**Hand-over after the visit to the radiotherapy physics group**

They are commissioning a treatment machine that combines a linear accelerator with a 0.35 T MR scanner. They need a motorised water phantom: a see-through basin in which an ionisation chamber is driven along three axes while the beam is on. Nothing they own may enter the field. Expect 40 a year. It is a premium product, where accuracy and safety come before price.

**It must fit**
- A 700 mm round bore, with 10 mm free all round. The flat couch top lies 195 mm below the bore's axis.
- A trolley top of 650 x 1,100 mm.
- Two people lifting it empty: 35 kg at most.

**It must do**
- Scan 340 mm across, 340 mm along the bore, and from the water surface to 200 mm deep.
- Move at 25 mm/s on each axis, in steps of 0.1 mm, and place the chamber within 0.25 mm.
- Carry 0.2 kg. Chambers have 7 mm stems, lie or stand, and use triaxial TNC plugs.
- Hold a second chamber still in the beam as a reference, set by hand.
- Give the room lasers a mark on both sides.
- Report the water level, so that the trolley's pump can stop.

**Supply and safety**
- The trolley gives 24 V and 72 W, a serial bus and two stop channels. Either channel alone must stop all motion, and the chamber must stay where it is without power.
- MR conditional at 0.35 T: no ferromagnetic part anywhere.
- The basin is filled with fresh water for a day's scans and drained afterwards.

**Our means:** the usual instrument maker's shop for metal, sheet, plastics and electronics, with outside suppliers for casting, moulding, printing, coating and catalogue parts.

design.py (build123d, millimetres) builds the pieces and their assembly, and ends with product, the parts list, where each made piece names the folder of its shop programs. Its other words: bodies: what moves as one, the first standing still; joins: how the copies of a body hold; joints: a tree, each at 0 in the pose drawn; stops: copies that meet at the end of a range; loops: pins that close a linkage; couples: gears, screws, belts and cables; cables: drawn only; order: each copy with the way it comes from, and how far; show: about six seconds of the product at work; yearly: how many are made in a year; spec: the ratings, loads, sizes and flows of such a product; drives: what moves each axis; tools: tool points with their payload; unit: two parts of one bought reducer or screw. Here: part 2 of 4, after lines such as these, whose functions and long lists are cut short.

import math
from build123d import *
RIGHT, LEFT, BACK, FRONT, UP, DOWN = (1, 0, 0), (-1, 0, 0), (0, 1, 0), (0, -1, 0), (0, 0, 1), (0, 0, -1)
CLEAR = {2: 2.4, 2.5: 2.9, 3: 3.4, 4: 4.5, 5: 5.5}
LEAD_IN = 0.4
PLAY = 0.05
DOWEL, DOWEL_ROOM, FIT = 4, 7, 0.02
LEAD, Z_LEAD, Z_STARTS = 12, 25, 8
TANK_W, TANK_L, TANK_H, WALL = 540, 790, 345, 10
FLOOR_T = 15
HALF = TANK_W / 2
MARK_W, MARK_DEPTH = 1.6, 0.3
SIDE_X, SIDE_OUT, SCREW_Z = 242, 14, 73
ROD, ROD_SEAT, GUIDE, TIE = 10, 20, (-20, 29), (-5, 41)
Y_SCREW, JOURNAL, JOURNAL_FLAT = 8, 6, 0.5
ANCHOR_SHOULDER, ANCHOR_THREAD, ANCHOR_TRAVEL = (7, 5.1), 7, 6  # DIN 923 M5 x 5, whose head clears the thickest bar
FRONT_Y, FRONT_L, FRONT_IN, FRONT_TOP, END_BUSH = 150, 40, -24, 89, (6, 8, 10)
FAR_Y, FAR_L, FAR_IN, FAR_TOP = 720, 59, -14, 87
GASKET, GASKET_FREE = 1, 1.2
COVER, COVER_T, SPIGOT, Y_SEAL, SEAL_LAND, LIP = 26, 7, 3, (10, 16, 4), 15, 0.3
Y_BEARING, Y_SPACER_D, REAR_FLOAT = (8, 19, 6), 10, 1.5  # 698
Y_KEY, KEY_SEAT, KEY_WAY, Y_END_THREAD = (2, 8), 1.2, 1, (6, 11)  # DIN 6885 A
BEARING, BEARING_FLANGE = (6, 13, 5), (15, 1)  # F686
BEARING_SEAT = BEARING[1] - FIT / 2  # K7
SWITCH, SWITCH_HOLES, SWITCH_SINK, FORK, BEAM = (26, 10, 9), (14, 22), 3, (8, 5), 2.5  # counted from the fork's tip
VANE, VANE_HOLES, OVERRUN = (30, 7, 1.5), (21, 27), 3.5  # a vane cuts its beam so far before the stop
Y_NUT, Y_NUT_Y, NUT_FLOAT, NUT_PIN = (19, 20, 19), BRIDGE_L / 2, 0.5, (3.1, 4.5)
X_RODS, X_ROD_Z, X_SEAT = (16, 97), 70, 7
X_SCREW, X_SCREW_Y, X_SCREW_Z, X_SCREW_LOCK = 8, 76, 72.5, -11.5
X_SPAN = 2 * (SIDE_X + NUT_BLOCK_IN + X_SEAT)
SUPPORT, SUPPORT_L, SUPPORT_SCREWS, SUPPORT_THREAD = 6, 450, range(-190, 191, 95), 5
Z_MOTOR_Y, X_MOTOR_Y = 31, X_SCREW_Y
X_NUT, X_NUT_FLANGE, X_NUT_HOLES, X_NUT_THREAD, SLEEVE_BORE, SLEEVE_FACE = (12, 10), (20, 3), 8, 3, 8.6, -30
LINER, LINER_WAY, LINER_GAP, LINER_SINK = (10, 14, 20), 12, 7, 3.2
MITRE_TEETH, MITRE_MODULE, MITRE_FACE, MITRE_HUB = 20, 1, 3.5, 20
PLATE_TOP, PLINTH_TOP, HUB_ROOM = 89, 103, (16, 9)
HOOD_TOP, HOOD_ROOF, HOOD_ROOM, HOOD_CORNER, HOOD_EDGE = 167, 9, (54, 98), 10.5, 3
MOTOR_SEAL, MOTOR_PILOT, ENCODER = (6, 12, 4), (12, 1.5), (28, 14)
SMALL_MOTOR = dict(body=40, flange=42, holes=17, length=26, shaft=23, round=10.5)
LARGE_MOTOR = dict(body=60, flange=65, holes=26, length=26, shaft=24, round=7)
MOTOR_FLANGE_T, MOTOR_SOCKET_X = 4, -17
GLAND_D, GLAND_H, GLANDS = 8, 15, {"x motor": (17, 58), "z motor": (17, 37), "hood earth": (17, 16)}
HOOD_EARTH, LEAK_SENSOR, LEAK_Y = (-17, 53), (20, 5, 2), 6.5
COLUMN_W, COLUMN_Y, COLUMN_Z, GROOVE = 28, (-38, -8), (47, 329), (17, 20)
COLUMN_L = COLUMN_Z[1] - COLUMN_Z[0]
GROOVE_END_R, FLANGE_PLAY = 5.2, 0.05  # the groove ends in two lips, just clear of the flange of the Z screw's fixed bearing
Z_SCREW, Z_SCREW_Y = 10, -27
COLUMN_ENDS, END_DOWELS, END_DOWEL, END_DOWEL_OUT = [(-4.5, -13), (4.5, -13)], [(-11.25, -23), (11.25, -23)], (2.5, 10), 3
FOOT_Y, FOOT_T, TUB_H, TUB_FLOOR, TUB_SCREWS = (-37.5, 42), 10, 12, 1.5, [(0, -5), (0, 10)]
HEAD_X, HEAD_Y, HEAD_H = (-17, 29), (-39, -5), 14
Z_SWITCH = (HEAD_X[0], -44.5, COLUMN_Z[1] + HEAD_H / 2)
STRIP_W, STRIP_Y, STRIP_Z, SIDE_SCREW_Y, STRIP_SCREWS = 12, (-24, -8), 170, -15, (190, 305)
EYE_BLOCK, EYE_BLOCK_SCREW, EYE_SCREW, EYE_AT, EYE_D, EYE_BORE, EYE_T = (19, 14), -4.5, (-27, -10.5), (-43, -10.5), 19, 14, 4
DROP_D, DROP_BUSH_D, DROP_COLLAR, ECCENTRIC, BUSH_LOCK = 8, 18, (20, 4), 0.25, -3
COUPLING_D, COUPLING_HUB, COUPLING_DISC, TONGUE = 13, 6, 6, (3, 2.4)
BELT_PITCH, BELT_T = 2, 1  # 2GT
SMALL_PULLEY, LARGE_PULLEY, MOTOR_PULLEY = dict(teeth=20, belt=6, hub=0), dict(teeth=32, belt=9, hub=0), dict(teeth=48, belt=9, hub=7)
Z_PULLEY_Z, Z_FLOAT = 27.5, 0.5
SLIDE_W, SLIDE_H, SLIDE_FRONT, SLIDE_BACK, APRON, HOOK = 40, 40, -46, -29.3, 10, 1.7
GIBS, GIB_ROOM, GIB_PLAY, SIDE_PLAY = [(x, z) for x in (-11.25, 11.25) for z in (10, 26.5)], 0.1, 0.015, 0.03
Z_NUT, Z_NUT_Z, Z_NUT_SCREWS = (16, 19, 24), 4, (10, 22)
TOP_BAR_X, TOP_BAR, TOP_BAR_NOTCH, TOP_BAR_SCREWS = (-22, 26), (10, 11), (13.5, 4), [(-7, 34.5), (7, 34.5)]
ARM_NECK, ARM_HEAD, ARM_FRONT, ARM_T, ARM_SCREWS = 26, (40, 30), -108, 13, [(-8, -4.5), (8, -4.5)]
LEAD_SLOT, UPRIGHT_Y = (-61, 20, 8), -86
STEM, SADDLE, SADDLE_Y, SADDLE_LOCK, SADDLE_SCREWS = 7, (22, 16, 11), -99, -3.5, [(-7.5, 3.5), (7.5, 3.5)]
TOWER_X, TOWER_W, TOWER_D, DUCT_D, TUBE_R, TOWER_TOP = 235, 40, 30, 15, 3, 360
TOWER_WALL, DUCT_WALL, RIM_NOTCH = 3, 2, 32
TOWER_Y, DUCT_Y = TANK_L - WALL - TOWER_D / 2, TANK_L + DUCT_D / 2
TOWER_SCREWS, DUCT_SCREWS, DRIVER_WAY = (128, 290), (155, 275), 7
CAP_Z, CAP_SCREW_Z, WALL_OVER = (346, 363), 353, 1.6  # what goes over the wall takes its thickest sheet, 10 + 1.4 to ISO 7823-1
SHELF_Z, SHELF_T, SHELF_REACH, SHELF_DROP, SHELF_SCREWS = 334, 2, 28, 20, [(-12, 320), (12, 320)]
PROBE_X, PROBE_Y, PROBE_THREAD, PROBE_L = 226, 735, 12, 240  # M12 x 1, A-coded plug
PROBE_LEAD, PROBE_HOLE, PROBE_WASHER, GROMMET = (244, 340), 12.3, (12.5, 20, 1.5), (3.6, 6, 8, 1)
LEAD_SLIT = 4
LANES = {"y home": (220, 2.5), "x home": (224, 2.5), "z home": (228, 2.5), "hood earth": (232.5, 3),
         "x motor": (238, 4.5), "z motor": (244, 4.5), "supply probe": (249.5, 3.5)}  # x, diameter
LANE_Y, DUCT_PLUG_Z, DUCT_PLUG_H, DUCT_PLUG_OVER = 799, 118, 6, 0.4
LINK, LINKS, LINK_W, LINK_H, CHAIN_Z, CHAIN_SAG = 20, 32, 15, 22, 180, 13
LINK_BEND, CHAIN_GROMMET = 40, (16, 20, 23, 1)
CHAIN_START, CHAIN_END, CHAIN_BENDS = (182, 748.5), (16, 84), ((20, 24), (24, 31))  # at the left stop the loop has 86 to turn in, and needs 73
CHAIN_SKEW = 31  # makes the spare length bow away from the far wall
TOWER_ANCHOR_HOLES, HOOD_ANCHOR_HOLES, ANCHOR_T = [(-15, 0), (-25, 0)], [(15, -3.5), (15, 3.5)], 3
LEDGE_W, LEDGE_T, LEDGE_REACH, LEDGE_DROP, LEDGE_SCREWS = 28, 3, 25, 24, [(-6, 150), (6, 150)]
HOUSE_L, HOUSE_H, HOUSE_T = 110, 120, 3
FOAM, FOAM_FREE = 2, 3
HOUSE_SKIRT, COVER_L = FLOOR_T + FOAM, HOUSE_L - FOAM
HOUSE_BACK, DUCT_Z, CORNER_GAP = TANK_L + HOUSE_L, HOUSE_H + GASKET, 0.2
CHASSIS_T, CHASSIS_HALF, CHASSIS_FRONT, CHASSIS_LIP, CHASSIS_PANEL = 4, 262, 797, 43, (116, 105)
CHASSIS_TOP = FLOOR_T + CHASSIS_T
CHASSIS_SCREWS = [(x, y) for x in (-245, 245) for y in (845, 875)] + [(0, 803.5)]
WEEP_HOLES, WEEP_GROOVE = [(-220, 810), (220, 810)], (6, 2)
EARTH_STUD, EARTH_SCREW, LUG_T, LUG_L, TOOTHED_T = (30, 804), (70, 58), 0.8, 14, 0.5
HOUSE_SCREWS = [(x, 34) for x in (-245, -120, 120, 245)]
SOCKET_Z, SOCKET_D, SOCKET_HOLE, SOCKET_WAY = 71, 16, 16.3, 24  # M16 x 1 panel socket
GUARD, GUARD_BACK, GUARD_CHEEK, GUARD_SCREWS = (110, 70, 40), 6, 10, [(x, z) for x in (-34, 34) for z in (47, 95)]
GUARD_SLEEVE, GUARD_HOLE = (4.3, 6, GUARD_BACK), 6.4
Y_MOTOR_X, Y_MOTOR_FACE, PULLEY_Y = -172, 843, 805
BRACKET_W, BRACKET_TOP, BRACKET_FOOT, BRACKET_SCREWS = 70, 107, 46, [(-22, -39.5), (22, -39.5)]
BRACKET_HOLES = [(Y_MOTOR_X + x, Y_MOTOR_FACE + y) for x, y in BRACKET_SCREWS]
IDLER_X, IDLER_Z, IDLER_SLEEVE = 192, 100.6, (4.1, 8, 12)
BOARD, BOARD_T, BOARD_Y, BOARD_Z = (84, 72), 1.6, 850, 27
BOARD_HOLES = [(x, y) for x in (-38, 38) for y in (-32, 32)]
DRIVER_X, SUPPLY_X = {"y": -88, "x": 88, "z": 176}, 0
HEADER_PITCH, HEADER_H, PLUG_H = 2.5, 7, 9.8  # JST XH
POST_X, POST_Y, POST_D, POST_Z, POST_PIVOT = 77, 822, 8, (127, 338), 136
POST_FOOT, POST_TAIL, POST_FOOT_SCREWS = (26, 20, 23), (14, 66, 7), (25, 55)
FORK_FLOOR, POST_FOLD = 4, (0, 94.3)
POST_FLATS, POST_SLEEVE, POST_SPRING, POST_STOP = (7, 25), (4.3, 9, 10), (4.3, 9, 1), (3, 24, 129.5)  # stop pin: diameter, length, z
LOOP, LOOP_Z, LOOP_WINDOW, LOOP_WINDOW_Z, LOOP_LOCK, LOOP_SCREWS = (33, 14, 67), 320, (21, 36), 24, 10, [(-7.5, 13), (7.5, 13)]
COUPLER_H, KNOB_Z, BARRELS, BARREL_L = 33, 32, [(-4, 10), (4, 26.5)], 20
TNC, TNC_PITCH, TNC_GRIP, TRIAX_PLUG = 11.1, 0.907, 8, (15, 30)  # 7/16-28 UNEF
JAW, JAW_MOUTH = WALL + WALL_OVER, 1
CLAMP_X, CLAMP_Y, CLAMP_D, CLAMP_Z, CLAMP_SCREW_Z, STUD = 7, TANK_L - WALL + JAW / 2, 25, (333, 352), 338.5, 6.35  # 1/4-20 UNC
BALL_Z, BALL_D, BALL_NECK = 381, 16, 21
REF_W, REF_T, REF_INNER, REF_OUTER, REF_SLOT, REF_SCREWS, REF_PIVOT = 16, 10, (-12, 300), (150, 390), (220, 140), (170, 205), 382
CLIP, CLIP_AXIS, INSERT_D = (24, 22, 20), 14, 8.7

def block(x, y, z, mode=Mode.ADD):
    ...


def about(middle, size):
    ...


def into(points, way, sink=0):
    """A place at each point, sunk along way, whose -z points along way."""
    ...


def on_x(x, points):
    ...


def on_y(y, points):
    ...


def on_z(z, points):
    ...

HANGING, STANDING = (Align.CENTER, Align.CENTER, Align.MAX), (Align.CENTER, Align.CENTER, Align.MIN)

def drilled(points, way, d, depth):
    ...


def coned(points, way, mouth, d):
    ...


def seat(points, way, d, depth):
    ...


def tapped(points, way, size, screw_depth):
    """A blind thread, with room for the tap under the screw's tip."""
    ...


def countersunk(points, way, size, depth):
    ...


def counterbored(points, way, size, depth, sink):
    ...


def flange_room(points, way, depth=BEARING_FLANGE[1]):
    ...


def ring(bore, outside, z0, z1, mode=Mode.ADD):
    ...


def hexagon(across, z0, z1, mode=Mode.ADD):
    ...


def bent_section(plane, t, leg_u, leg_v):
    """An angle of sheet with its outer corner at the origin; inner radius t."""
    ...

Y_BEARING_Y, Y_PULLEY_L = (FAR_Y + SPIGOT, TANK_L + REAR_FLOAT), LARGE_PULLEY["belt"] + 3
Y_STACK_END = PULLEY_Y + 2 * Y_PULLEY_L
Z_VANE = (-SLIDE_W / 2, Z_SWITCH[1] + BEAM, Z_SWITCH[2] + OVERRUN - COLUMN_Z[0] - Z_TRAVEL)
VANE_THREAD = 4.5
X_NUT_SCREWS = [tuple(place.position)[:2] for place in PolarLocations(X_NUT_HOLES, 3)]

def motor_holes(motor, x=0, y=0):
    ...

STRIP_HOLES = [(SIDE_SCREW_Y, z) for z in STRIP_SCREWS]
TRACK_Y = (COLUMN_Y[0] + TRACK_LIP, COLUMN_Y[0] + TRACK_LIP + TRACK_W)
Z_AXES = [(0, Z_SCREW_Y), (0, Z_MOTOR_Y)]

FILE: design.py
def make_column_foot():
    """Stands back from the column's front, clear of the slide's apron."""
    with BuildPart() as foot:
        block(about(0, COLUMN_W), FOOT_Y, (-FOOT_T, 0))
        drilled([(0, Z_SCREW_Y, 0)], DOWN, BEARING_SEAT, FOOT_T)
        flange_room([(0, Z_SCREW_Y, 0)], DOWN, BEARING_FLANGE[1] + FLANGE_PLAY)
        seat([(-ECCENTRIC, Z_MOTOR_Y, 0)], DOWN, DROP_BUSH_D, FOOT_T)
        drilled([(COLUMN_W / 2, Z_MOTOR_Y, BUSH_LOCK)], LEFT, 3, COLUMN_W / 2)
        seat(on_z(0, END_DOWELS), DOWN, END_DOWEL[0] + FIT, END_DOWEL_OUT + 1)
        counterbored(on_z(-FOOT_T, COLUMN_ENDS), UP, 4, FOOT_T, 5)
        drilled(on_z(0, TUB_SCREWS), DOWN, 3, FOOT_T)
    return foot.part


Z_PULLEY_L = SMALL_PULLEY["belt"] + 3
DROP_BEARING_Z = (Z_PULLEY_Z + Z_PULLEY_L, COLUMN_Z[0] + DROP_COLLAR[1] + BEARING_FLANGE[1])


def make_drop_bush():
    """Carries both bearings of the drop shaft, off centre: turned by its hexagon, it tensions the Z belt."""
    with BuildPart() as bush:
        bottom = DROP_BEARING_Z[0] + BEARING_FLANGE[1] - COLUMN_Z[0]
        with BuildSketch():
            with Locations((-ECCENTRIC, 0)):
                RegularPolygon(DROP_COLLAR[0] / 2, 6, major_radius=False)
        extrude(amount=DROP_COLLAR[1])
        with Locations((-ECCENTRIC, 0, 0)):
            Cylinder(DROP_BUSH_D / 2 - FIT, -bottom, align=HANGING)
        seat([(0, 0, bottom)], UP, BEARING_SEAT, DROP_COLLAR[1] - bottom)
        coned([(0, 0, DROP_COLLAR[1])], DOWN, BEARING_SEAT + 2 * LEAD_IN, BEARING_SEAT)
    return bush.part


def make_belt_tub():
    with BuildPart() as tub:
        block(about(0, COLUMN_W), FOOT_Y, (0, TUB_H))
        with BuildSketch(Plane.XY.offset(TUB_FLOOR)):
            SlotCenterPoint((0, (Z_SCREW_Y + Z_MOTOR_Y) / 2), (0, Z_MOTOR_Y), COLUMN_W - 9)
            SlotCenterPoint((Vector(TUB_SCREWS[0]) + Vector(TUB_SCREWS[1])) / 2, TUB_SCREWS[1], 8, mode=Mode.SUBTRACT)
        extrude(amount=TUB_H, mode=Mode.SUBTRACT)
        countersunk(on_z(0, TUB_SCREWS), UP, 3, TUB_H)
        drilled(on_z(0, Z_AXES), UP, 4, TUB_FLOOR)  # drains
    return tub.part


Z_SWITCH_HOLES = [(Z_SWITCH[0], Z_SWITCH[1] + y, Z_SWITCH[2] - COLUMN_Z[1]) for y in SWITCH_HOLES]


def make_column_head():
    with BuildPart() as head:
        block(HEAD_X, HEAD_Y, (0, HEAD_H))
        drilled([(0, Z_SCREW_Y, 0)], UP, BEARING_SEAT, BEARING[2] + 2)
        flange_room([(0, Z_SCREW_Y, 0)], UP)
        counterbored(on_z(HEAD_H, COLUMN_ENDS), DOWN, 4, HEAD_H, 5)
        seat(on_z(0, END_DOWELS), UP, END_DOWEL[0] + FIT, END_DOWEL_OUT + 1)
        tapped(Z_SWITCH_HOLES, RIGHT, 2.5, 4)
    return head.part


def make_cable_strip():
    with BuildPart() as strip:
        block((0, STRIP_W), STRIP_Y, (0, COLUMN_Z[1] - STRIP_Z))
        block(about(STRIP_W / 2, 3.2), about(STRIP_Y[1], 6), (0, COLUMN_Z[1] - STRIP_Z), Mode.SUBTRACT)
        countersunk([(STRIP_W, y, z - STRIP_Z) for y, z in STRIP_HOLES], LEFT, 3, STRIP_W)
    return strip.part


EYE_BLOCK_X = (-COLUMN_W / 2 - EYE_BLOCK[0], -COLUMN_W / 2)


def make_eye_block():
    with BuildPart() as part:
        block(EYE_BLOCK_X, STRIP_Y, (-EYE_BLOCK[1], 0))
        counterbored([(EYE_BLOCK_X[0], SIDE_SCREW_Y, EYE_BLOCK_SCREW)], RIGHT, 3, EYE_BLOCK[0], 3.5)
        tapped(on_y(STRIP_Y[1], [EYE_SCREW]), FRONT, 3, 6)
    return part.part


EYE_REACH = EYE_SCREW[0] - EYE_AT[0]


def make_cable_eye():
    with BuildPart() as eye:
        with BuildSketch():
            Circle(EYE_D / 2)
            SlotCenterPoint((EYE_REACH / 2, 0), (EYE_REACH, 0), 9)
        extrude(amount=EYE_T)
        drilled([(0, 0, 0)], UP, EYE_BORE, EYE_T)
        drilled([(EYE_REACH, 0, 0)], UP, CLEAR[3], EYE_T)
    return eye.part


Z_SPACER_L = COLUMN_Z[0] - BEARING[2] - Z_PULLEY_Z - Z_PULLEY_L


def make_z_spacer():
    """With the pulley it fixes the Z screw in the foot's bearing; the screw floats in the head's. A second lies between the drop shaft's bearings."""
    with BuildPart() as spacer:
        ring(JOURNAL + 0.1, Y_SCREW, 0, Z_SPACER_L)
    return spacer.part


COUPLING_TOP = PLINTH_TOP - SMALL_MOTOR["shaft"] + COUPLING_HUB
COUPLING_Z = COUPLING_TOP - 2 * COUPLING_HUB - COUPLING_DISC
DROP_SHOULDERS = (DROP_BEARING_Z[1] - Z_PULLEY_Z, COUPLING_Z - Z_PULLEY_Z)
DROP_L = DROP_SHOULDERS[1] + COUPLING_HUB
FLAT_AT = JOURNAL / 2 - JOURNAL_FLAT


def flat(z0, z1):
    block((FLAT_AT, JOURNAL), about(0, JOURNAL), (z0, z1), Mode.SUBTRACT)


def make_drop_shaft():
    """Takes the Z motor's torque down through the bridge, from an Oldham coupling."""
    with BuildPart() as shaft:
        ring(0, JOURNAL, 0, DROP_L)
        chamfer(shaft.edges().filter_by(GeomType.CIRCLE), LEAD_IN)
        ring(0, DROP_D, *DROP_SHOULDERS)
        flat(0, Z_PULLEY_L)
        flat(DROP_SHOULDERS[1] + 1, DROP_L)
    return shaft.part


# Z slide and detector holder

SLIDE_IN, HOOK_Y = COLUMN_Y[0] - GIB_ROOM, TRACK_Y[0] + GIB_PLAY


def make_z_slide():
    """Four polymer gib screws bear on the column's front and draw the hooks up to its lips."""
    with BuildPart() as slide:
        with BuildSketch():
            with Locations((0, (SLIDE_FRONT + SLIDE_BACK) / 2)):
                Rectangle(SLIDE_W, SLIDE_BACK - SLIDE_FRONT)
            with Locations((0, SLIDE_IN)):
                Rectangle(COLUMN_W + 2 * SIDE_PLAY, HOOK_Y - SLIDE_IN, align=(Align.CENTER, Align.MIN), mode=Mode.SUBTRACT)
                Rectangle(COLUMN_W - 2 * HOOK, SLIDE_H, align=(Align.CENTER, Align.MIN), mode=Mode.SUBTRACT)
        extrude(amount=SLIDE_H)
        block(about(0, SLIDE_W), (SLIDE_FRONT, SLIDE_IN), (-APRON, 0))
        counterbored([(0, SLIDE_FRONT, z) for z in Z_NUT_SCREWS], BACK, 2.5, SLIDE_IN - SLIDE_FRONT, 3)
        countersunk(on_y(SLIDE_IN, TOP_BAR_SCREWS), FRONT, 3, SLIDE_IN - SLIDE_FRONT)
        countersunk(on_y(SLIDE_IN, ARM_SCREWS), FRONT, 4, SLIDE_IN - SLIDE_FRONT)
        drilled(on_y(SLIDE_FRONT, GIBS), BACK, 4, SLIDE_IN - SLIDE_FRONT)
        tapped([(*Z_VANE[:2], Z_VANE[2] - z) for z in VANE_HOLES], RIGHT, 2.5, VANE_THREAD)
    return slide.part


def make_top_bar():
    with BuildPart() as bar:
        block(TOP_BAR_X, (SLIDE_FRONT - TOP_BAR[0], SLIDE_FRONT), (SLIDE_H - TOP_BAR[1], SLIDE_H))
        with BuildSketch(Plane.XZ.offset(-SLIDE_FRONT)):
            with Locations((TOP_BAR_X[1], SLIDE_H - TOP_BAR[1])):
                RectangleRounded(2 * (TOP_BAR_X[1] - TOP_BAR_NOTCH[0]), 2 * TOP_BAR_NOTCH[1], 3.2)
        extrude(amount=TOP_BAR[0], mode=Mode.SUBTRACT)
        drilled(on_y(SLIDE_FRONT, TOP_BAR_SCREWS[:1]), FRONT, 3, TOP_BAR[0])
        tapped(on_y(SLIDE_FRONT, TOP_BAR_SCREWS[1:]), FRONT, 3, 6.2)
    return bar.part


ARM_TOP = ARM_T - APRON
ARM_MARK = (MARK_W - APRON, ARM_TOP - MARK_W)
SADDLE_HOLES = [(x, SADDLE_Y + y) for x, y in SADDLE_SCREWS]
UPRIGHT_LOCK = (-ARM_HEAD[0] / 2, UPRIGHT_Y, ARM_TOP - ARM_T / 2)


def make_detector_arm():
    with BuildPart() as arm:
        with BuildSketch(Plane.XY.offset(-APRON)) as plan:
            with Locations((0, ARM_FRONT)):
                Rectangle(ARM_NECK, SLIDE_FRONT - ARM_FRONT, align=(Align.CENTER, Align.MIN))
                Rectangle(*ARM_HEAD, align=(Align.CENTER, Align.MIN))
            fillet(plan.vertices().filter_by_position(Axis.Y, ARM_FRONT + 1, SLIDE_FRONT - 1), 3.2)
            with Locations((0, LEAD_SLOT[0])):
                SlotOverall(*LEAD_SLOT[1:], rotation=90, mode=Mode.SUBTRACT)
        extrude(amount=ARM_T)
        tapped(on_y(SLIDE_FRONT, ARM_SCREWS), FRONT, 4, 8.2)
        drilled(on_z(ARM_TOP, SADDLE_HOLES), DOWN, CLEAR[3], ARM_T)
        drilled([(0, UPRIGHT_Y, ARM_TOP)], DOWN, STEM + 0.1, ARM_T)  # for an upright detector
        drilled([UPRIGHT_LOCK], RIGHT, 4, ARM_HEAD[0] / 2)
        with BuildSketch(Plane.XZ.offset(-ARM_FRONT)):
            SlotCenterPoint((0, sum(ARM_MARK) / 2), (0, ARM_MARK[1]), MARK_W)  # marks the detector's axis
        extrude(amount=-MARK_DEPTH, mode=Mode.SUBTRACT)
    return arm.part


def make_detector_saddle():
    """Takes the lying detector."""
    with BuildPart() as saddle:
        block(about(0, SADDLE[0]), about(0, SADDLE[1]), (-SADDLE[2], 0))
        seat([(0, -SADDLE[1] / 2, -SADDLE[2] / 2)], BACK, STEM + 0.1, SADDLE[1])
        drilled([(-SADDLE[0] / 2, SADDLE_LOCK, -SADDLE[2] / 2)], RIGHT, 3, SADDLE[0] / 2)
        drilled(on_z(0, SADDLE_SCREWS), DOWN, 3, SADDLE[2])
    return saddle.part


# Cable tower: a tube inside and one outside the far wall, under one cap

def tube(depth, wall, z0):
    with BuildSketch(Plane.XY.offset(z0)) as section:
        RectangleRounded(TOWER_W, depth, TUBE_R)
        RectangleRounded(TOWER_W - 2 * wall, depth - 2 * wall, max(TUBE_R - wall, 0.1), mode=Mode.SUBTRACT)
    extrude(section.sketch, TOWER_TOP - z0)


def rim_notch():
    with BuildSketch(Plane.XZ) as notch:
        with Locations((0, TOWER_TOP)):
            RectangleRounded(RIM_NOTCH, 2 * (TOWER_TOP - TANK_H), 3.5)
    return notch.sketch


def chain_way():
    with BuildSketch(Plane.YZ) as way:
        with Locations((0, CHAIN_Z)):
            Circle(CHAIN_GROMMET[1] / 2)
    return way.sketch


def lead_way():
    """The grommet's hole is slit up to the tower's top, under the cap, so that the probe's lead is laid in with both plugs on."""
    x, z = PROBE_LEAD[0] - TOWER_X, PROBE_LEAD[1]
    with BuildSketch(Plane.XZ.offset(TOWER_D / 2)) as way:
        with Locations((x, z)):
            Circle(GROMMET[1] / 2)
        SlotCenterPoint((x, (z + TOWER_TOP) / 2), (x, z), LEAD_SLIT)
    return way.sketch


def wall_side(depth, wall, toward, screws, size):
    """The notch over the wall's rim, the fixing holes and the ways to them."""
    extrude(rim_notch(), depth / 2, dir=(0, toward, 0), mode=Mode.SUBTRACT)
    drilled([(0, toward * depth / 2, z) for z in screws], (0, -toward, 0), CLEAR[size], wall)
    drilled([(0, -toward * depth / 2, z) for z in screws], (0, toward, 0), DRIVER_WAY, wall)


def make_tower():
    with BuildPart() as tower:
        tube(TOWER_D, TOWER_WALL, FAR_TOP)
        wall_side(TOWER_D, TOWER_WALL, 1, TOWER_SCREWS, 2.5)
        extrude(chain_way(), TOWER_W / 2, dir=LEFT, mode=Mode.SUBTRACT)
        drilled(on_x(-TOWER_W / 2, LEDGE_SCREWS), RIGHT, 3, TOWER_WALL)
        drilled(on_y(-TOWER_D / 2, [*SHELF_SCREWS, (0, CAP_SCREW_Z)]), BACK, 3, TOWER_WALL)
        extrude(lead_way(), TOWER_WALL, dir=BACK, mode=Mode.SUBTRACT)
    return tower.part


def make_duct():
    with BuildPart() as duct:
        tube(DUCT_D, DUCT_WALL, DUCT_Z)
        wall_side(DUCT_D, DUCT_WALL, -1, DUCT_SCREWS, 3)
    return duct.part


DUCT_BORE = (TOWER_W - 2 * DUCT_WALL, DUCT_D - 2 * DUCT_WALL)
DUCT_PLUG = (DUCT_BORE[0] + DUCT_PLUG_OVER, DUCT_BORE[1] + DUCT_PLUG_OVER, TUBE_R - DUCT_WALL)


def make_duct_gasket():
    """Lies between the duct's foot and the housing; the plug keeps it in place when the housing comes off."""
    with BuildPart() as gasket:
        with BuildSketch():
            with Locations((0, DUCT_WALL / 2)):
                RectangleRounded(TOWER_W + 2 * DUCT_WALL, DUCT_D + DUCT_WALL, TUBE_R)
            RectangleRounded(*DUCT_PLUG, mode=Mode.SUBTRACT)
        extrude(amount=GASKET_FREE)
    return gasket.part


def make_duct_plug():
    """Grips the seven cables and shuts the duct against spray. The knife cuts that let the cables in are left out"""
    with BuildPart() as plug:
        with BuildSketch():
            RectangleRounded(*DUCT_PLUG)
        extrude(amount=DUCT_PLUG_H)
        for x, d in LANES.values():
            drilled([(x - TOWER_X, LANE_Y - DUCT_Y, 0)], UP, d, DUCT_PLUG_H)
    return plug.part


LEDGE = Pos(TOWER_X - TOWER_W / 2, TOWER_Y, HOOD_TOP)
TOWER_ANCHOR = Pos(*CHAIN_START, CHAIN_Z) * Rot(0, 0, 180 + CHAIN_SKEW)
LEDGE_HOLES = [tuple((TOWER_ANCHOR * Pos(x, y, 0)).position - LEDGE.position)[:2] for x, y in TOWER_ANCHOR_HOLES]


def make_chain_ledge():
    with BuildPart() as ledge:
        extrude(bent_section(Plane.XZ, LEDGE_T, -LEDGE_REACH, -LEDGE_DROP), LEDGE_W / 2, both=True)
        drilled(on_z(0, LEDGE_HOLES), DOWN, 3, LEDGE_T)
        drilled([(0, y, z - HOOD_TOP) for y, z in LEDGE_SCREWS], LEFT, CLEAR[3], LEDGE_T)
    return ledge.part


CAP_Y = (TOWER_Y - TOWER_D / 2, DUCT_Y + DUCT_D / 2 + WALL_OVER)
CAP_L, CAP_WALL, CAP_EDGE = CAP_Y[1] - CAP_Y[0], 2, 2


def make_tower_cap():
    with BuildPart() as cap:
        with BuildSketch():
            RectangleRounded(TOWER_W + 2 * CAP_WALL, CAP_L + 2 * CAP_WALL, TUBE_R + CAP_WALL)
        extrude(amount=CAP_Z[1] - CAP_Z[0])
        fillet(cap.edges().group_by(Axis.Z)[-1], CAP_EDGE)
        with BuildSketch():
            RectangleRounded(TOWER_W + 0.2, CAP_L + 0.2, TUBE_R + 0.1)
        extrude(amount=TOWER_TOP - CAP_Z[0], mode=Mode.SUBTRACT)
        drilled([(0, -CAP_L, CAP_SCREW_Z - CAP_Z[0])], BACK, CLEAR[3], CAP_L)
    return cap.part


def make_probe_shelf():
    with BuildPart() as shelf:
        extrude(bent_section(Plane.YZ, SHELF_T, -SHELF_REACH, -SHELF_DROP), TOWER_W / 2, both=True)
        drilled([(PROBE_X - TOWER_X, PROBE_Y - CAP_Y[0], 0)], DOWN, PROBE_HOLE, SHELF_T)
        drilled([(x, 0, z - SHELF_Z) for x, z in SHELF_SCREWS], FRONT, CLEAR[3], SHELF_T)
    return shelf.part


# End housing; y is counted from its back

DUCT_NOTCH = (DUCT_BORE[0], DUCT_D - DUCT_WALL - FOAM)
POST_HOLES = [(POST_X, POST_Y + y - HOUSE_BACK) for y in POST_FOOT_SCREWS]


def make_housing():
    """The seats of its screws stay bare, to earth it, and toothed washers lock the short ones. The sealant in its two corner seams is left out"""
    with BuildPart() as cover:
        bend, drop = 2 * HOUSE_T, HOUSE_SKIRT - HOUSE_H
        for side in (1, -1):
            with Locations((side * HALF, -bend, 0)):
                add(extrude(bent_section(Plane.XZ, HOUSE_T, -side * HALF, drop), COVER_L - bend, dir=FRONT, mode=Mode.PRIVATE))
            block((side * HALF, side * (HALF - HOUSE_T)), (-bend, -HOUSE_T - CORNER_GAP), (drop, -bend))
        extrude(bent_section(Plane.YZ, HOUSE_T, -2 * bend, drop), HALF - bend, both=True)
        block((-HALF, HALF), (-HOUSE_T, 0), (drop, -bend))
        block(about(TOWER_X, DUCT_NOTCH[0]), about(-COVER_L, 2 * DUCT_NOTCH[1]), (-HOUSE_T, 0), Mode.SUBTRACT)
        drilled([(x, 0, z - HOUSE_H) for x, z in HOUSE_SCREWS + GUARD_SCREWS], FRONT, CLEAR[4], HOUSE_T)
        drilled([(0, 0, SOCKET_Z - HOUSE_H)], FRONT, SOCKET_WAY, HOUSE_T)
        drilled(on_z(0, POST_HOLES), DOWN, CLEAR[4], HOUSE_T)
    return cover.part


PANEL_Y = HOUSE_BACK - HOUSE_T
STANDOFFS = [(at + x, BOARD_Y + y) for at in (*DRIVER_X.values(), SUPPLY_X) for x, y in BOARD_HOLES]
STANDOFF_D = 4.2


def make_chassis():
    with BuildPart() as chassis:
        extrude(bent_section(Plane.YZ, CHASSIS_T, CHASSIS_FRONT - PANEL_Y, CHASSIS_LIP - FLOOR_T), CHASSIS_HALF, both=True)
        block(about(0, CHASSIS_PANEL[0]), (-CHASSIS_T, 0), (CHASSIS_LIP - FLOOR_T, CHASSIS_PANEL[1] - FLOOR_T))
        drilled([(x, y - PANEL_Y, 0) for x, y in CHASSIS_SCREWS + BRACKET_HOLES + WEEP_HOLES], UP, CLEAR[4], CHASSIS_T)
        drilled([(EARTH_STUD[0], EARTH_STUD[1] - PANEL_Y, 0)], UP, 4 - FIT, CHASSIS_T)
        drilled([(x, y - PANEL_Y, 0) for x, y in STANDOFFS], UP, STANDOFF_D, CHASSIS_T)
        drilled([(x, 0, z - FLOOR_T) for x, z in HOUSE_SCREWS + GUARD_SCREWS], FRONT, 4, CHASSIS_T)
        drilled([(0, 0, SOCKET_Z - FLOOR_T)], FRONT, SOCKET_HOLE, CHASSIS_T)
    return chassis.part


BELT_TRAVEL, PILOT_HOLE = 4, MOTOR_PILOT[0] + 0.3


def make_motor_bracket():
    """The slots tension the short belt."""
    with BuildPart() as bracket:
        extrude(bent_section(Plane.YZ, CHASSIS_T, -BRACKET_FOOT, BRACKET_TOP - CHASSIS_TOP), BRACKET_W / 2, both=True)
        with BuildSketch():
            with Locations(*BRACKET_SCREWS):
                SlotCenterToCenter(BELT_TRAVEL, CLEAR[4])
        extrude(amount=CHASSIS_T, mode=Mode.SUBTRACT)
        drilled([(0, 0, SCREW_Z - CHASSIS_TOP)], FRONT, PILOT_HOLE, CHASSIS_T)
        drilled(on_y(0, motor_holes(LARGE_MOTOR, 0, SCREW_Z - CHASSIS_TOP)), FRONT, CLEAR[4], CHASSIS_T)
    return bracket.part


GUARD_HOLES = [(x, z - SOCKET_Z) for x, z in GUARD_SCREWS]


def make_plug_guard():
    """Its screws tighten on metal sleeves, which keep the preload when the acrylic creeps."""
    with BuildPart() as guard:
        with BuildSketch():
            RectangleRounded(*GUARD[:2], 8)
        extrude(amount=GUARD[2])
        block(about(0, GUARD[0] - 2 * GUARD_CHEEK), about(0, GUARD[1]), (GUARD_BACK, GUARD[2]), Mode.SUBTRACT)
        drilled([(0, 0, 0)], UP, SOCKET_WAY, GUARD_BACK)
        drilled(on_z(0, GUARD_HOLES), UP, GUARD_HOLE, GUARD_BACK)
    return guard.part


def make_board():
    with BuildPart() as board:
        with BuildSketch():
            Rectangle(*BOARD)
            with Locations(*BOARD_HOLES):
                Circle(1.6, mode=Mode.SUBTRACT)
        extrude(amount=BOARD_T)
    return board.part


def make_driver_board():
    return make_board()


def make_supply_board():
    return make_board()


# Cable post and reference arm

FORK_W = POST_FLATS[0] + 2 * PLAY
POST_STOP_Y = (POST_D + POST_STOP[0]) / 2

def make_post_foot():
    """A fork in which the post folds back from a stop pin. The pivot screw is locked in the right cheek, and presses the post to it through a spring and a loose sleeve."""
    with BuildPart() as foot:
        block(about(0, POST_FOOT[0]), about(0, POST_FOOT[1]), (0, POST_FOOT[2]))
        block(about(0, POST_TAIL[0]), (0, POST_TAIL[1]), (0, POST_TAIL[2]))
        fillet(foot.edges().filter_by(Axis.Z).filter_by(lambda e: abs(e.center().X) < POST_FOOT[0] / 2 - 1), 3.2)
        block(about(-PLAY, FORK_W), about(0, POST_FOOT[1]), (POST_TAIL[2], POST_FOOT[2]), Mode.SUBTRACT)
        with BuildSketch(Plane.XY.offset(FORK_FLOOR)):
            with Locations((-PLAY, -POST_FOOT[1] / 2)):
                RectangleRounded(FORK_W, 2 * POST_FOOT[1], 3.3)
        extrude(amount=POST_TAIL[2] - FORK_FLOOR, mode=Mode.SUBTRACT)
        drilled([(-POST_FOOT[0] / 2, 0, POST_PIVOT - HOUSE_H)], RIGHT, POST_SLEEVE[1] + 0.1, POST_FOOT[0] / 2)
        drilled([(-POST_FOOT[0] / 2, 0, POST_PIVOT - HOUSE_H)], RIGHT, 4, POST_FOOT[0])
        seat([(-POST_FOOT[0] / 2, POST_STOP_Y, POST_STOP[2] - HOUSE_H)], RIGHT, POST_STOP[0] - FIT, POST_FOOT[0])
        drilled([(0, y, 0) for y in POST_FOOT_SCREWS], UP, 4, POST_TAIL[2])
    return foot.part


def make_post():
    """Its flattened lower end is sawn square"""
    with BuildPart() as post:
        ring(0, POST_D, 0, POST_Z[1] - POST_Z[0])
        for side in (1, -1):
            block((side * POST_FLATS[0] / 2, side * POST_D), about(0, POST_D), (0, POST_FLATS[1]), Mode.SUBTRACT)
        drilled([(-POST_D, 0, POST_PIVOT - POST_Z[0])], RIGHT, 4.1, 2 * POST_D)
    return post.part


def make_coupler_loop():
    with BuildPart() as loop:
        with BuildSketch(Plane.XZ):
            with Locations((0, LOOP[2] / 2)):
                RectangleRounded(LOOP[0], LOOP[2], 10)
            with Locations((0, LOOP_WINDOW_Z + LOOP_WINDOW[1] / 2)):
                RectangleRounded(*LOOP_WINDOW, 5.5, mode=Mode.SUBTRACT)
        extrude(amount=LOOP[1] / 2, both=True)
        seat([(0, 0, 0)], UP, POST_D + 0.1, POST_Z[1] - LOOP_Z)
        drilled([(0, LOOP[1] / 2, LOOP_LOCK)], FRONT, 3, LOOP[1] / 2)
        drilled([(LOOP[0] / 2, 0, KNOB_Z)], LEFT, 4, LOOP[0] / 2)
        tapped(on_y(-LOOP[1] / 2, LOOP_SCREWS), BACK, 2.5, 6)
    return loop.part


STUD_L = 6


def make_rim_clamp():
    with BuildPart() as clamp:
        height = CLAMP_Z[1] - CLAMP_Z[0]
        ring(0, CLAMP_D, 0, height)
        chamfer(clamp.edges().group_by(Axis.Z)[-1], 1)
        with BuildSketch(Plane.YZ):
            Rectangle(JAW, TANK_H - CLAMP_Z[0], align=(Align.CENTER, Align.MIN))
            Trapezoid(JAW + 2 * JAW_MOUTH, JAW_MOUTH, 45, align=(Align.CENTER, Align.MIN))
        extrude(amount=CLAMP_D, both=True, mode=Mode.SUBTRACT)
        drilled([(0, CLAMP_D / 2, CLAMP_SCREW_Z - CLAMP_Z[0])], FRONT, 4, CLAMP_D / 2)
        drilled([(0, 0, height)], DOWN, STUD, CLAMP_Z[1] - TANK_H)
    return clamp.part


def make_inner_arm():
    with BuildPart() as arm:
        with BuildSketch():
            with Locations((sum(REF_INNER) / 2, 0)):
                SlotOverall(REF_INNER[1] - REF_INNER[0], REF_W)
            with Locations((REF_SLOT[0], 0)):
                SlotOverall(REF_SLOT[1], CLEAR[4], mode=Mode.SUBTRACT)
        extrude(amount=REF_T)
        drilled([(0, 0, 0)], UP, INSERT_D, REF_T)
    return arm.part


def make_outer_arm():
    with BuildPart() as arm:
        block(REF_OUTER, about(0, REF_W), (-REF_T, 0))
        drilled([(x, 0, 0) for x in REF_SCREWS], DOWN, 4, REF_T)
        drilled([(REF_PIVOT, -REF_W / 2, -REF_T / 2)], BACK, CLEAR[4], REF_W)
    return arm.part


def make_detector_clip():
    with BuildPart() as clip:
        block(about(0, CLIP[0]), (0, CLIP[1]), about(0, CLIP[2]))
        drilled([(-CLIP[0] / 2, CLIP_AXIS, 0)], RIGHT, STEM + 0.1, CLIP[0])
        drilled([(0, 0, 0)], BACK, 4, CLIP_AXIS)
        drilled([(0, CLIP_AXIS, CLIP[2] / 2)], DOWN, 3, CLIP[2] / 2)
    return clip.part


# Bought parts

HEADS = {"ISO4762": {2: (3.8, 2), 2.5: (4.5, 2.5), 3: (5.5, 3), 4: (7, 4), 5: (8.5, 5)}, "ISO7380": {2.5: (4.7, 1.4), 3: (5.7, 1.65), 4: (7.6, 2.2)}}
KEY = {2: 1.5, 2.5: 2, 3: 2.5, 4: 3, 5: 4}


def make_screw(standard, d, length):
    with BuildPart() as screw:
        ring(0, d, -length, 0)
        top = 0
        if standard == "ISO10642":
            Cone(d / 2, 1.12 * d, 0.62 * d, align=HANGING)
        elif standard in HEADS:
            head, top = HEADS[standard][d]
            ring(0, head, 0, top)
            fillet(screw.edges().group_by(Axis.Z)[-1], 0.8 * top if standard == "ISO7380" else 0.1 * d)
        hexagon(d / 2 if standard == "ISO4026" else KEY[d] - 0.5 * (standard != "ISO4762"), top - 0.4 * d, top, Mode.SUBTRACT)
    return screw.part


def make_thumb_screw(d, length, head, lobes):
    with BuildPart() as screw:
        ring(0, d, -length, 0)
        with BuildSketch():
            Circle(head / 2)
            with PolarLocations(head * (0.5 + 0.3 / lobes), lobes):
                Circle(0.9 * head / lobes, mode=Mode.SUBTRACT)
        extrude(amount=6)
    return screw.part


def make_hex_nut(d, across, height):
    with BuildPart() as nut:
        hexagon(across, 0, height)
        ring(0, d, 0, height, Mode.SUBTRACT)
    return nut.part


def make_sleeve(bore, outside, length):
    with BuildPart() as sleeve:
        ring(bore, outside, -length, 0)
    return sleeve.part


def make_washer(bore, outside, thickness):
    with BuildPart() as washer:
        ring(bore, outside, 0, thickness)
    return washer.part


def make_shoulder_screw():
    with BuildPart() as screw:
        ring(0, 5, -ANCHOR_THREAD, 0)
        ring(0, ANCHOR_SHOULDER[0], 0, ANCHOR_SHOULDER[1])
        top = ANCHOR_SHOULDER[1] + 2.7
        ring(0, 11, ANCHOR_SHOULDER[1], top)
        block(about(0, 11), about(0, 1.2), (top - 1.3, top), Mode.SUBTRACT)
    return screw.part


def make_toothed_washer():
    with BuildPart() as washer:
        with BuildSketch():
            Circle(4)
            Circle(2.15, mode=Mode.SUBTRACT)
            with PolarLocations(4, 8):
                Rectangle(2, 1.2, mode=Mode.SUBTRACT)
        extrude(amount=-TOOTHED_T)
    return washer.part


def make_leak_sensor():
    with BuildPart() as sensor:
        block(about(0, LEAK_SENSOR[0]), about(0, LEAK_SENSOR[1]), (0, LEAK_SENSOR[2]))
    return sensor.part


def make_standoff():
    with BuildPart() as standoff:
        ring(3, STANDOFF_D, 0, BOARD_Z - FLOOR_T)
    return standoff.part


def make_stud():
    with BuildPart() as stud:
        ring(0, 4, 0, 12)
    return stud.part


def make_pin(d, length):
    with BuildPart() as pin:
        ring(0, d, 0, length)
        chamfer(pin.edges().filter_by(GeomType.CIRCLE), LEAD_IN)
    return pin.part


def make_x_rod():
    with BuildPart() as rod:
        ring(0, ROD - FIT, *about(0, X_SPAN - 0.2))
        chamfer(rod.edges().filter_by(GeomType.CIRCLE), LEAD_IN)
        tapped([(-ROD / 2, 0, z) for z in SUPPORT_SCREWS], RIGHT, 3, SUPPORT_THREAD)
    return rod.part


def make_liner():
    """Open toward -x; a screw's tip in the hole keeps it in place."""
    with BuildPart() as liner:
        ring(LINER[0] + FIT, LINER[1] - FIT, *about(0, LINER[2]))
        block((-LINER[1], 0), about(0, LINER_GAP), about(0, LINER[2]), Mode.SUBTRACT)
        drilled([(LINER[1] / 2, 0, 0)], LEFT, 3.1, LINER[1] / 2)
    return liner.part


def make_floor_tape():
    with BuildPart() as tape:
        height = (FLOOR_T, FLOOR_T + FOAM_FREE)
        block((-HALF, HALF), (TANK_L, HOUSE_BACK), height)
        block((HOUSE_T - HALF, HALF - HOUSE_T), (TANK_L, PANEL_Y), height, Mode.SUBTRACT)
    return tape.part


def make_wall_tape():
    with BuildPart() as tape:
        for side in (1, -1):
            with Locations((side * HALF, TANK_L, HOUSE_H)):
                add(extrude(bent_section(Plane.XZ, HOUSE_T, -side * HALF, FLOOR_T + FOAM_FREE - HOUSE_H), FOAM_FREE, dir=BACK, mode=Mode.PRIVATE))
    return tape.part


def make_earth_lug():
    with BuildPart() as lug:
        block((0, LUG_L / 2), about(0, 4), (0, LUG_T))
        ring(0, 8, 0, LUG_T)
        ring(0, 4.3, 0, LUG_T, Mode.SUBTRACT)
        with Locations(*into([(LUG_L, 0, 2.2)], LEFT)):
            Cylinder(2, LUG_L - 6, align=HANGING)
    return lug.part


def make_lip_seal(bore, outside, width):
    with BuildPart() as seal:
        with BuildSketch(Plane.XZ):
            r, rim = bore / 2, outside / 2
            Polygon((r, 0), (r - LIP, -0.6), (r + 0.5, -width), (rim, -width), (rim, 0), (rim - 0.9, 0), (rim - 0.9, 1 - width), (r + 1.3, 1 - width), (r + 0.9, 0), align=None)
        revolve(axis=Axis.Z)
    return seal.part


def race(size):
    return size[0] + 0.3 * (size[1] - size[0])


def make_inner_ring(size):
    return make_sleeve(size[0], race(size), size[2])


def make_outer_ring(size, flange=None):
    with BuildPart() as part:
        ring(race(size) + 0.2, size[1], -size[2], 0)
        if flange:
            ring(size[1] - 1.6, flange[0], -flange[1], 0)
        ring(0, size[1] - 1.6, -0.3, 0, Mode.SUBTRACT)
        ring(0, size[1] - 1.6, -size[2], 0.3 - size[2], Mode.SUBTRACT)
    return part.part


Y_SCREW_START, Y_BELTS = FRONT_Y + FRONT_L + 0.5, (PULLEY_Y + Y_PULLEY_L / 2, Y_STACK_END - Y_PULLEY_L / 2)
Y_SHOULDER, Y_THREAD_START = Y_BEARING_Y[0] - Y_SCREW_START, Y_STACK_END - 1 - Y_SCREW_START


def key_outline(z):
    with BuildSketch(Plane.YZ.offset(Y_BEARING[0] / 2 - KEY_SEAT)) as outline:
        with Locations((0, z)):
            SlotOverall(Y_KEY[1], Y_KEY[0], rotation=90)
    return outline.sketch


def make_key():
    with BuildPart() as key:
        extrude(key_outline(0), Y_KEY[0])
    return key.part


def make_y_screw():
    with BuildPart() as screw:
        ring(0, Y_SEAL[0], Y_SHOULDER - SEAL_LAND, Y_SHOULDER)
        chamfer(screw.edges().filter_by(GeomType.CIRCLE), LEAD_IN)  # lets the seal onto its plain land
        ring(0, JOURNAL, -END_BUSH[2] - 1, 0)
        ring(0, Y_SCREW, 0, Y_SHOULDER)
        ring(0, Y_BEARING[0], Y_SHOULDER, Y_THREAD_START)
        ring(0, Y_END_THREAD[0], Y_THREAD_START, Y_THREAD_START + Y_END_THREAD[1])
        chamfer(screw.edges().group_by(Axis.Z)[0] + screw.edges().group_by(Axis.Z)[-1], LEAD_IN)
        for y in Y_BELTS:
            extrude(key_outline(y - Y_SCREW_START), Y_KEY[0], mode=Mode.SUBTRACT)
    return screw.part


def make_y_nut():
    with BuildPart() as nut:
        with BuildSketch():
            RectangleRounded(*Y_NUT[:2], 3.2)
        extrude(amount=Y_NUT[2] / 2, both=True)
        drilled([(0, -Y_NUT[1] / 2, 0)], BACK, Y_SCREW + 2 * PLAY, Y_NUT[1])
        drilled([(Y_NUT[0] / 2, 0, 0)], LEFT, *NUT_PIN)
    return nut.part


def make_x_screw():
    with BuildPart() as screw:
        half = X_SPAN / 2 - 0.1
        ring(0, X_SCREW - 0.02, -half, half)
        for side in (1, -1):
            block((X_SCREW / 2 - JOURNAL_FLAT, X_SCREW), about(0, X_SCREW), (side * (half - X_SEAT), side * half), Mode.SUBTRACT)
    return screw.part


def make_x_nut():
    with BuildPart() as nut:
        ring(X_SCREW + 2 * PLAY, X_NUT[0] - PLAY, 0, X_NUT[1])
        ring(X_SCREW + 2 * PLAY, X_NUT_FLANGE[0], -X_NUT_FLANGE[1], 0)
        drilled(on_z(0, X_NUT_SCREWS), DOWN, CLEAR[2], X_NUT_FLANGE[1])
    return nut.part


def make_z_screw():
    with BuildPart() as screw:
        with BuildSketch() as section:
            Circle(Z_SCREW / 2)
            with PolarLocations(Z_SCREW / 2, Z_STARTS):
                Circle(1.1, mode=Mode.SUBTRACT)
        thread = COLUMN_L - 4
        with Locations((0, 0, 2)):
            add(Solid.extrude_linear_with_rotation(section.face(), (0, 0, 0), (0, 0, thread), 360 * thread / Z_LEAD))
        ring(0, 7.5, 0, COLUMN_L - Z_FLOAT)
        ring(0, JOURNAL, Z_PULLEY_Z - COLUMN_Z[0], COLUMN_L + BEARING[2])
        flat(Z_PULLEY_Z - COLUMN_Z[0], -FOOT_T)
    return screw.part


def make_z_nut():
    with BuildPart() as nut:
        block(about(0, Z_NUT[0]), (SLIDE_IN, SLIDE_IN + Z_NUT[1]), (Z_NUT_Z, Z_NUT_Z + Z_NUT[2]))
        drilled([(0, Z_SCREW_Y, 0)], UP, Z_SCREW + 4 * PLAY, SLIDE_H)
        drilled([(0, SLIDE_IN, z) for z in Z_NUT_SCREWS], BACK, 2.5, Z_SCREW_Y - SLIDE_IN)
    return nut.part


def make_coupling_hub():
    with BuildPart() as hub:
        ring(0, COUPLING_D, 0, COUPLING_HUB + TONGUE[1])
        for side in (1, -1):
            block(about(0, COUPLING_D), (side * TONGUE[0] / 2, side * COUPLING_D), (COUPLING_HUB, COUPLING_HUB + TONGUE[1]), Mode.SUBTRACT)
        ring(0, JOURNAL + FIT, 0, COUPLING_HUB + TONGUE[1], Mode.SUBTRACT)
        drilled([(COUPLING_D / 2, 0, COUPLING_HUB / 2)], LEFT, 3, COUPLING_D / 2)
    return hub.part


def make_coupling_disc():
    with BuildPart() as disc:
        ring(0, COUPLING_D, 0, COUPLING_DISC)
        block(about(0, COUPLING_D), about(0, TONGUE[0]), (0, TONGUE[1] + 0.1), Mode.SUBTRACT)
        block(about(0, TONGUE[0]), about(0, COUPLING_D), (COUPLING_DISC - TONGUE[1] - 0.1, COUPLING_DISC), Mode.SUBTRACT)
    return disc.part


def d_flat(z0, z1):
    """The flat of a D-bore."""
    with BuildSketch(Plane.XY.offset(z0)) as segment:
        Circle(JOURNAL / 2 + 0.5)
        with Locations((FLAT_AT, 0)):
            Rectangle(JOURNAL, JOURNAL, align=(Align.MIN, Align.CENTER), mode=Mode.INTERSECT)
    extrude(segment.sketch, z1 - z0)


def make_mitre_gear(bore, hub, lock, phase):
    """The cone's apex is the origin; the set screw lies toward +x."""
    cone, s = MITRE_MODULE * MITRE_TEETH / math.sqrt(2), math.sqrt(0.5)
    heel = lambda h, k=1: (k * s * (cone + h), k * s * (cone - h))
    toe, root, base = 1 - MITRE_FACE / cone, -1.25 * MITRE_MODULE, cone * math.cos(math.radians(20))
    involute = lambda r: math.tan(a := math.acos(min(base / r, 1))) - a
    flank = []
    for r in (cone + h * MITRE_MODULE for h in (-1.25, -0.7, 0, 0.6, 1.4)):
        half = (math.pi * MITRE_MODULE / 4 + 0.04) / cone - involute(cone) + involute(r)
        flank.append((r * math.sin(half), r * math.cos(half) - cone))
    outline = flank + [(-t, h) for t, h in flank[::-1]]
    gap = Solid.make_loft([Wire.make_polygon([(heel(h, k)[0], k * t, heel(h, k)[1]) for t, h in outline]) for k in (toe - 0.05, 1.05)])
    with BuildPart() as gear:
        with BuildSketch(Plane.XZ):
            front, back = heel(root - 0.2, toe), heel(root - 0.1)
            Polygon(((bore + FIT) / 2, front[1]), front, heel(MITRE_MODULE, toe), heel(MITRE_MODULE), back, (hub / 2, back[1]), (hub / 2, MITRE_HUB), ((bore + FIT) / 2, MITRE_HUB), align=None)
        revolve(axis=Axis.Z)
        with PolarLocations(0, MITRE_TEETH, phase * 360 / MITRE_TEETH):
            add(gap, mode=Mode.SUBTRACT)
        if bore == JOURNAL:
            d_flat(front[1], MITRE_HUB)
        drilled([(hub / 2, 0, lock)], LEFT, 3, hub / 2)
    return gear.part


def tip_diameter(pulley):
    return pulley["teeth"] * BELT_PITCH / math.pi - 0.5


def pulley_length(pulley):
    return pulley["hub"] + pulley["belt"] + 3


def pulley_lock(pulley):
    return (pulley["hub"] or pulley_length(pulley)) / 2


def toothed(pulley, z0, z1, flanges=True):
    tip = tip_diameter(pulley)
    with BuildSketch(Plane.XY.offset(z0)) as section:
        Circle(tip / 2)
        with PolarLocations(tip / 2 - 0.15, pulley["teeth"]):
            Circle(0.55, mode=Mode.SUBTRACT)
    extrude(section.sketch, z1 - z0)
    for z in (z0, z1 - 1) if flanges else ():
        ring(0, tip + 4, z, z + 1)


def d_bore(pulley):
    """The flat carries the torque, and a set screw on it holds the pulley along its shaft."""
    ring(0, JOURNAL + FIT, 0, pulley_length(pulley), Mode.SUBTRACT)
    d_flat(0, pulley_length(pulley))
    drilled([(tip_diameter(pulley), 0, pulley_lock(pulley))], LEFT, 3, tip_diameter(pulley))


def make_plain_pulley():
    """Without flanges, so that the Z belt slides on; its boss bears on the inner ring above it."""
    with BuildPart() as part:
        toothed(SMALL_PULLEY, 0, Z_PULLEY_L - 0.5, flanges=False)
        ring(0, DROP_D, 0, Z_PULLEY_L)
        d_bore(SMALL_PULLEY)
    return part.part


def make_y_pulley():
    with BuildPart() as part:
        toothed(LARGE_PULLEY, 0, Y_PULLEY_L)
        ring(0, Y_BEARING[0] + FIT, 0, Y_PULLEY_L, Mode.SUBTRACT)
        block((0, Y_BEARING[0] / 2 + KEY_WAY), about(0, Y_KEY[0]), (0, Y_PULLEY_L), Mode.SUBTRACT)
    return part.part


def make_idler_wheel():
    with BuildPart() as wheel:
        toothed(LARGE_PULLEY, 0.25, IDLER_SLEEVE[2] - 0.25)
        ring(0, IDLER_SLEEVE[1] + 0.1, 0, IDLER_SLEEVE[2], Mode.SUBTRACT)
    return wheel.part


def make_pulley(pulley):
    with BuildPart() as part:
        toothed(pulley, pulley["hub"], pulley_length(pulley))
        if pulley["hub"]:
            ring(0, 14, 0, pulley["hub"])
        d_bore(pulley)
    return part.part


def make_belt(near, far, centres):
    """Round a pulley at the origin and one along +x."""
    lean = math.asin((tip_diameter(far) - tip_diameter(near)) / 2 / centres)
    with BuildPart() as belt:
        for grow, mode in ((BELT_T, Mode.ADD), (0, Mode.SUBTRACT)):
            wheels = [(0, tip_diameter(near) / 2 + grow), (centres, tip_diameter(far) / 2 + grow)]
            with BuildSketch():
                Polygon(*[(x - r * math.sin(lean), -side * r * math.cos(lean)) for side in (1, -1) for x, r in wheels[::side]], align=None)
                for x, r in wheels:
                    with Locations((x, 0)):
                        Circle(r)
            extrude(amount=near["belt"] / 2, both=True, mode=mode)
    return belt.part


def make_cross_belt():
    with BuildPart() as belt:
        for grow, mode in ((BELT_T, Mode.ADD), (0, Mode.SUBTRACT)):
            with BuildSketch():
                Polygon((-SIDE_X, SCREW_Z), (SIDE_X, SCREW_Z), (IDLER_X, IDLER_Z), align=None)
                offset(amount=tip_diameter(LARGE_PULLEY) / 2 + grow)
            extrude(amount=LARGE_PULLEY["belt"] / 2, both=True, mode=mode)
    return belt.part


def make_stator(motor, hole):
    """The mounting face is z = 0; the shaft points to -z."""
    with BuildPart() as stator:
        with BuildSketch():
            RectangleRounded(motor["flange"], motor["flange"], 4)
            with Locations(*motor_holes(motor)):
                Circle(hole / 2, mode=Mode.SUBTRACT)
        extrude(amount=MOTOR_FLANGE_T)
        ring(0, motor["body"], MOTOR_FLANGE_T, motor["length"])
        ring(0, MOTOR_PILOT[0] - 0.04, -MOTOR_PILOT[1], 0)
        ring(0, motor["body"] - 5, 12, 20, Mode.SUBTRACT)
        ring(0, JOURNAL + 0.06, -MOTOR_PILOT[1], motor["length"], Mode.SUBTRACT)
    return stator.part


def make_rotor(motor):
    with BuildPart() as rotor:
        ring(0, JOURNAL, -motor["shaft"], motor["length"] + 8)
        ring(0, motor["body"] - 7, 12.05, 19.95)
        ring(0, ENCODER[0] - 6, motor["length"] + 6, motor["length"] + 7)
        flat(-motor["shaft"], -motor["round"])
    return rotor.part


def make_encoder():
    with BuildPart() as encoder:
        ring(0, ENCODER[0], 0, ENCODER[1])
        ring(0, ENCODER[0] - 4, 0, ENCODER[1] - 4, Mode.SUBTRACT)
        block((ENCODER[0] / 2 - 7, ENCODER[0] / 2 - 1.5), (-3, 3), (1, 5.5))
    return encoder.part


def make_home_switch():
    """A fork light barrier: its tip is the origin, its beam crosses the fork along z, and its lead leaves toward +x."""
    with BuildPart() as switch:
        block((0, SWITCH[0]), about(0, SWITCH[1]), (0, SWITCH[2]))
        block((0, FORK[0]), about(0, SWITCH[1]), about(SWITCH[2] / 2, FORK[1]), Mode.SUBTRACT)
        counterbored([(x, 0, SWITCH[2]) for x in SWITCH_HOLES], DOWN, 2.5, SWITCH[2], SWITCH_SINK)
    return switch.part


def make_gland():
    with BuildPart() as gland:
        ring(0, GLAND_D, -8, 0)
        hexagon(11, 0, 3)
        ring(0, 9, 3, 5)
        hexagon(11, 5, 11)
        ring(0, 10, 11, GLAND_H)
        fillet(gland.edges().group_by(Axis.Z)[-1], 2)
        ring(0, 4.6, -8, GLAND_H, Mode.SUBTRACT)
    return gland.part


def make_grommet(bore, waist, rim, lip):
    with BuildPart() as grommet:
        ring(bore, rim, -lip, TOWER_WALL + lip)
        ring(waist, rim, 0, TOWER_WALL, Mode.SUBTRACT)
    return grommet.part


LINK_R, LINK_PIN, LINK_PLATE, LINK_BAR, LINK_PLAY = LINK_W / 2 - 0.1, 4, 1.4, 1.8, 0.9
LINK_ROOM = LINK_H - 4 * LINK_PLATE - 0.8


def cheeks(x, reach, z0, pin):
    """The two plates of one end of a link, round its pivot at x."""
    for side in (1, -1):
        with BuildSketch(Plane.XY.offset(side * z0)) as plate:
            with Locations((x, 0)):
                Circle(LINK_R)
            with Locations((x + reach / 2, 0)):
                Rectangle(abs(reach), 2 * LINK_R)
            if not pin:
                with Locations((x, 0)):
                    Circle(LINK_PIN / 2 + LINK_PLAY / 2, mode=Mode.SUBTRACT)
        extrude(plate.sketch, LINK_PLATE, dir=(0, 0, side))
        if pin:
            with Locations((x, 0, side * (z0 + LINK_H / 2) / 2)):
                Cylinder(LINK_PIN / 2, LINK_H / 2 - z0)


def make_chain_link():
    with BuildPart() as link:
        waist = LINK_R + LINK_PLAY
        block((waist, LINK - waist), about(0, LINK_W), about(0, LINK_H))
        block(about(LINK / 2, 9), about(0, LINK_W), about(0, LINK_ROOM - 0.6))
        block((0, LINK), about(0, LINK_W - 2 * LINK_BAR), about(0, LINK_ROOM), Mode.SUBTRACT)
        cheeks(0, waist, LINK_H / 2 - LINK_PLATE, False)
        cheeks(LINK, -waist, LINK_ROOM / 2, True)
    return link.part


def make_anchor(pins):
    """The bracket with bores has its foot toward +x, the one with pins toward -x."""
    with BuildPart() as anchor:
        way, waist, under = -1 if pins else 1, LINK_R + LINK_PLAY, HOOD_TOP - CHAIN_Z
        holes = TOWER_ANCHOR_HOLES if pins else HOOD_ANCHOR_HOLES
        block((way * waist, way * (waist + 3)), about(0, LINK_W), (under, LINK_H / 2))
        block((0, way * LINK), about(0, LINK_W - 2 * LINK_BAR), about(0, LINK_ROOM), Mode.SUBTRACT)
        block((way * waist, holes[1][0] + way * 4), about(0, LINK_W), (under, under + ANCHOR_T))
        cheeks(0, way * waist, LINK_ROOM / 2 if pins else LINK_H / 2 - LINK_PLATE, pins)
        drilled(on_z(under, holes), UP, CLEAR[3], ANCHOR_T)
    return anchor.part


def make_field_detector():
    with BuildPart() as detector:
        ring(0, STEM, 0, 62)
        fillet(detector.edges().group_by(Axis.Z)[0], 3)
    return detector.part


REF_DETECTOR_L, REF_DETECTOR_OUT = 115, 42


def make_reference_detector():
    with BuildPart() as detector:
        ring(0, STEM, 0, 58)
        fillet(detector.edges().group_by(Axis.Z)[0], 3)
        ring(0, 3.5, 58, 85)
        ring(0, 10, 85, REF_DETECTOR_L)
    return detector.part


def make_level_probe():
    with BuildPart() as probe:
        ring(0, 3, -PROBE_L, 0)
        ring(0, PROBE_THREAD, -10, 30)
        hexagon(18, 0, 14)
        ring(0, 17, 14, 20)
    return probe.part


ELBOW_Z, ELBOW_L = 41, 21


def make_elbow_plug():
    with BuildPart() as plug:
        ring(0, 14.5, 21, 33)
        ring(0, 11, 33, ELBOW_Z + 6)
        fillet(plug.edges().group_by(Axis.Z)[-1], 2)
        with Locations(*into([(ELBOW_L, 0, ELBOW_Z)], LEFT)):
            Cone(5, 3.5, ELBOW_L, align=HANGING)
        ring(0, PROBE_THREAD, 21, 30, Mode.SUBTRACT)
    return plug.part


SOCKET_L = 22


def make_socket():
    with BuildPart() as socket:
        ring(0, SOCKET_D, -SOCKET_L, 0)
        ring(0, SOCKET_D + 6, 0, 3)
        ring(SOCKET_D - 3, SOCKET_D + 2, 3, 16)
        with PolarLocations(4.5, 12):
            Cylinder(0.5, 11, align=STANDING)
    return socket.part


def make_header(pins):
    with BuildPart() as header:
        length = (pins - 1) * HEADER_PITCH
        block(about(0, length + 4.9), about(0, 5.75), (0, HEADER_H))
        block(about(0, length + 3.2), about(0, 4.1), (2, HEADER_H), Mode.SUBTRACT)
        block(about(-length / 2, 1.2), (-3, 0), (2, HEADER_H), Mode.SUBTRACT)
    return header.part


def make_plug(pins):
    with BuildPart() as plug:
        length = (pins - 1) * HEADER_PITCH
        block(about(0, length + 3.2), about(0, 4.1 + 2 * FIT), (2, PLUG_H))
        block(about(-length / 2, 1), (-2.8, 0), (3, PLUG_H))
    return plug.part


def make_triax_coupler():
    with BuildPart() as coupler:
        with BuildSketch(Plane.XZ):
            with Locations((0, COUPLER_H / 2)):
                RectangleRounded(LOOP_WINDOW[0] - 0.1, COUPLER_H, 5.5)
        extrude(amount=LOOP[1] / 2, both=True)
        with BuildSketch(Plane.XZ):
            with Locations(*BARRELS):
                Circle(TNC / 2)
        extrude(amount=BARREL_L, both=True)
    return coupler.part


def make_triax_plug():
    """The end of the barrel that it is screwed on is z = 0."""
    with BuildPart() as plug:
        ring(TNC, TRIAX_PLUG[0], -TNC_GRIP, 0)
        ring(0, TRIAX_PLUG[0], 0, 5)
        ring(0, 9, 5, 14)
        ring(0, 5, 14, TRIAX_PLUG[1] - TNC_GRIP)
    return plug.part


BALL_UP = BALL_Z - CLAMP_Z[1]
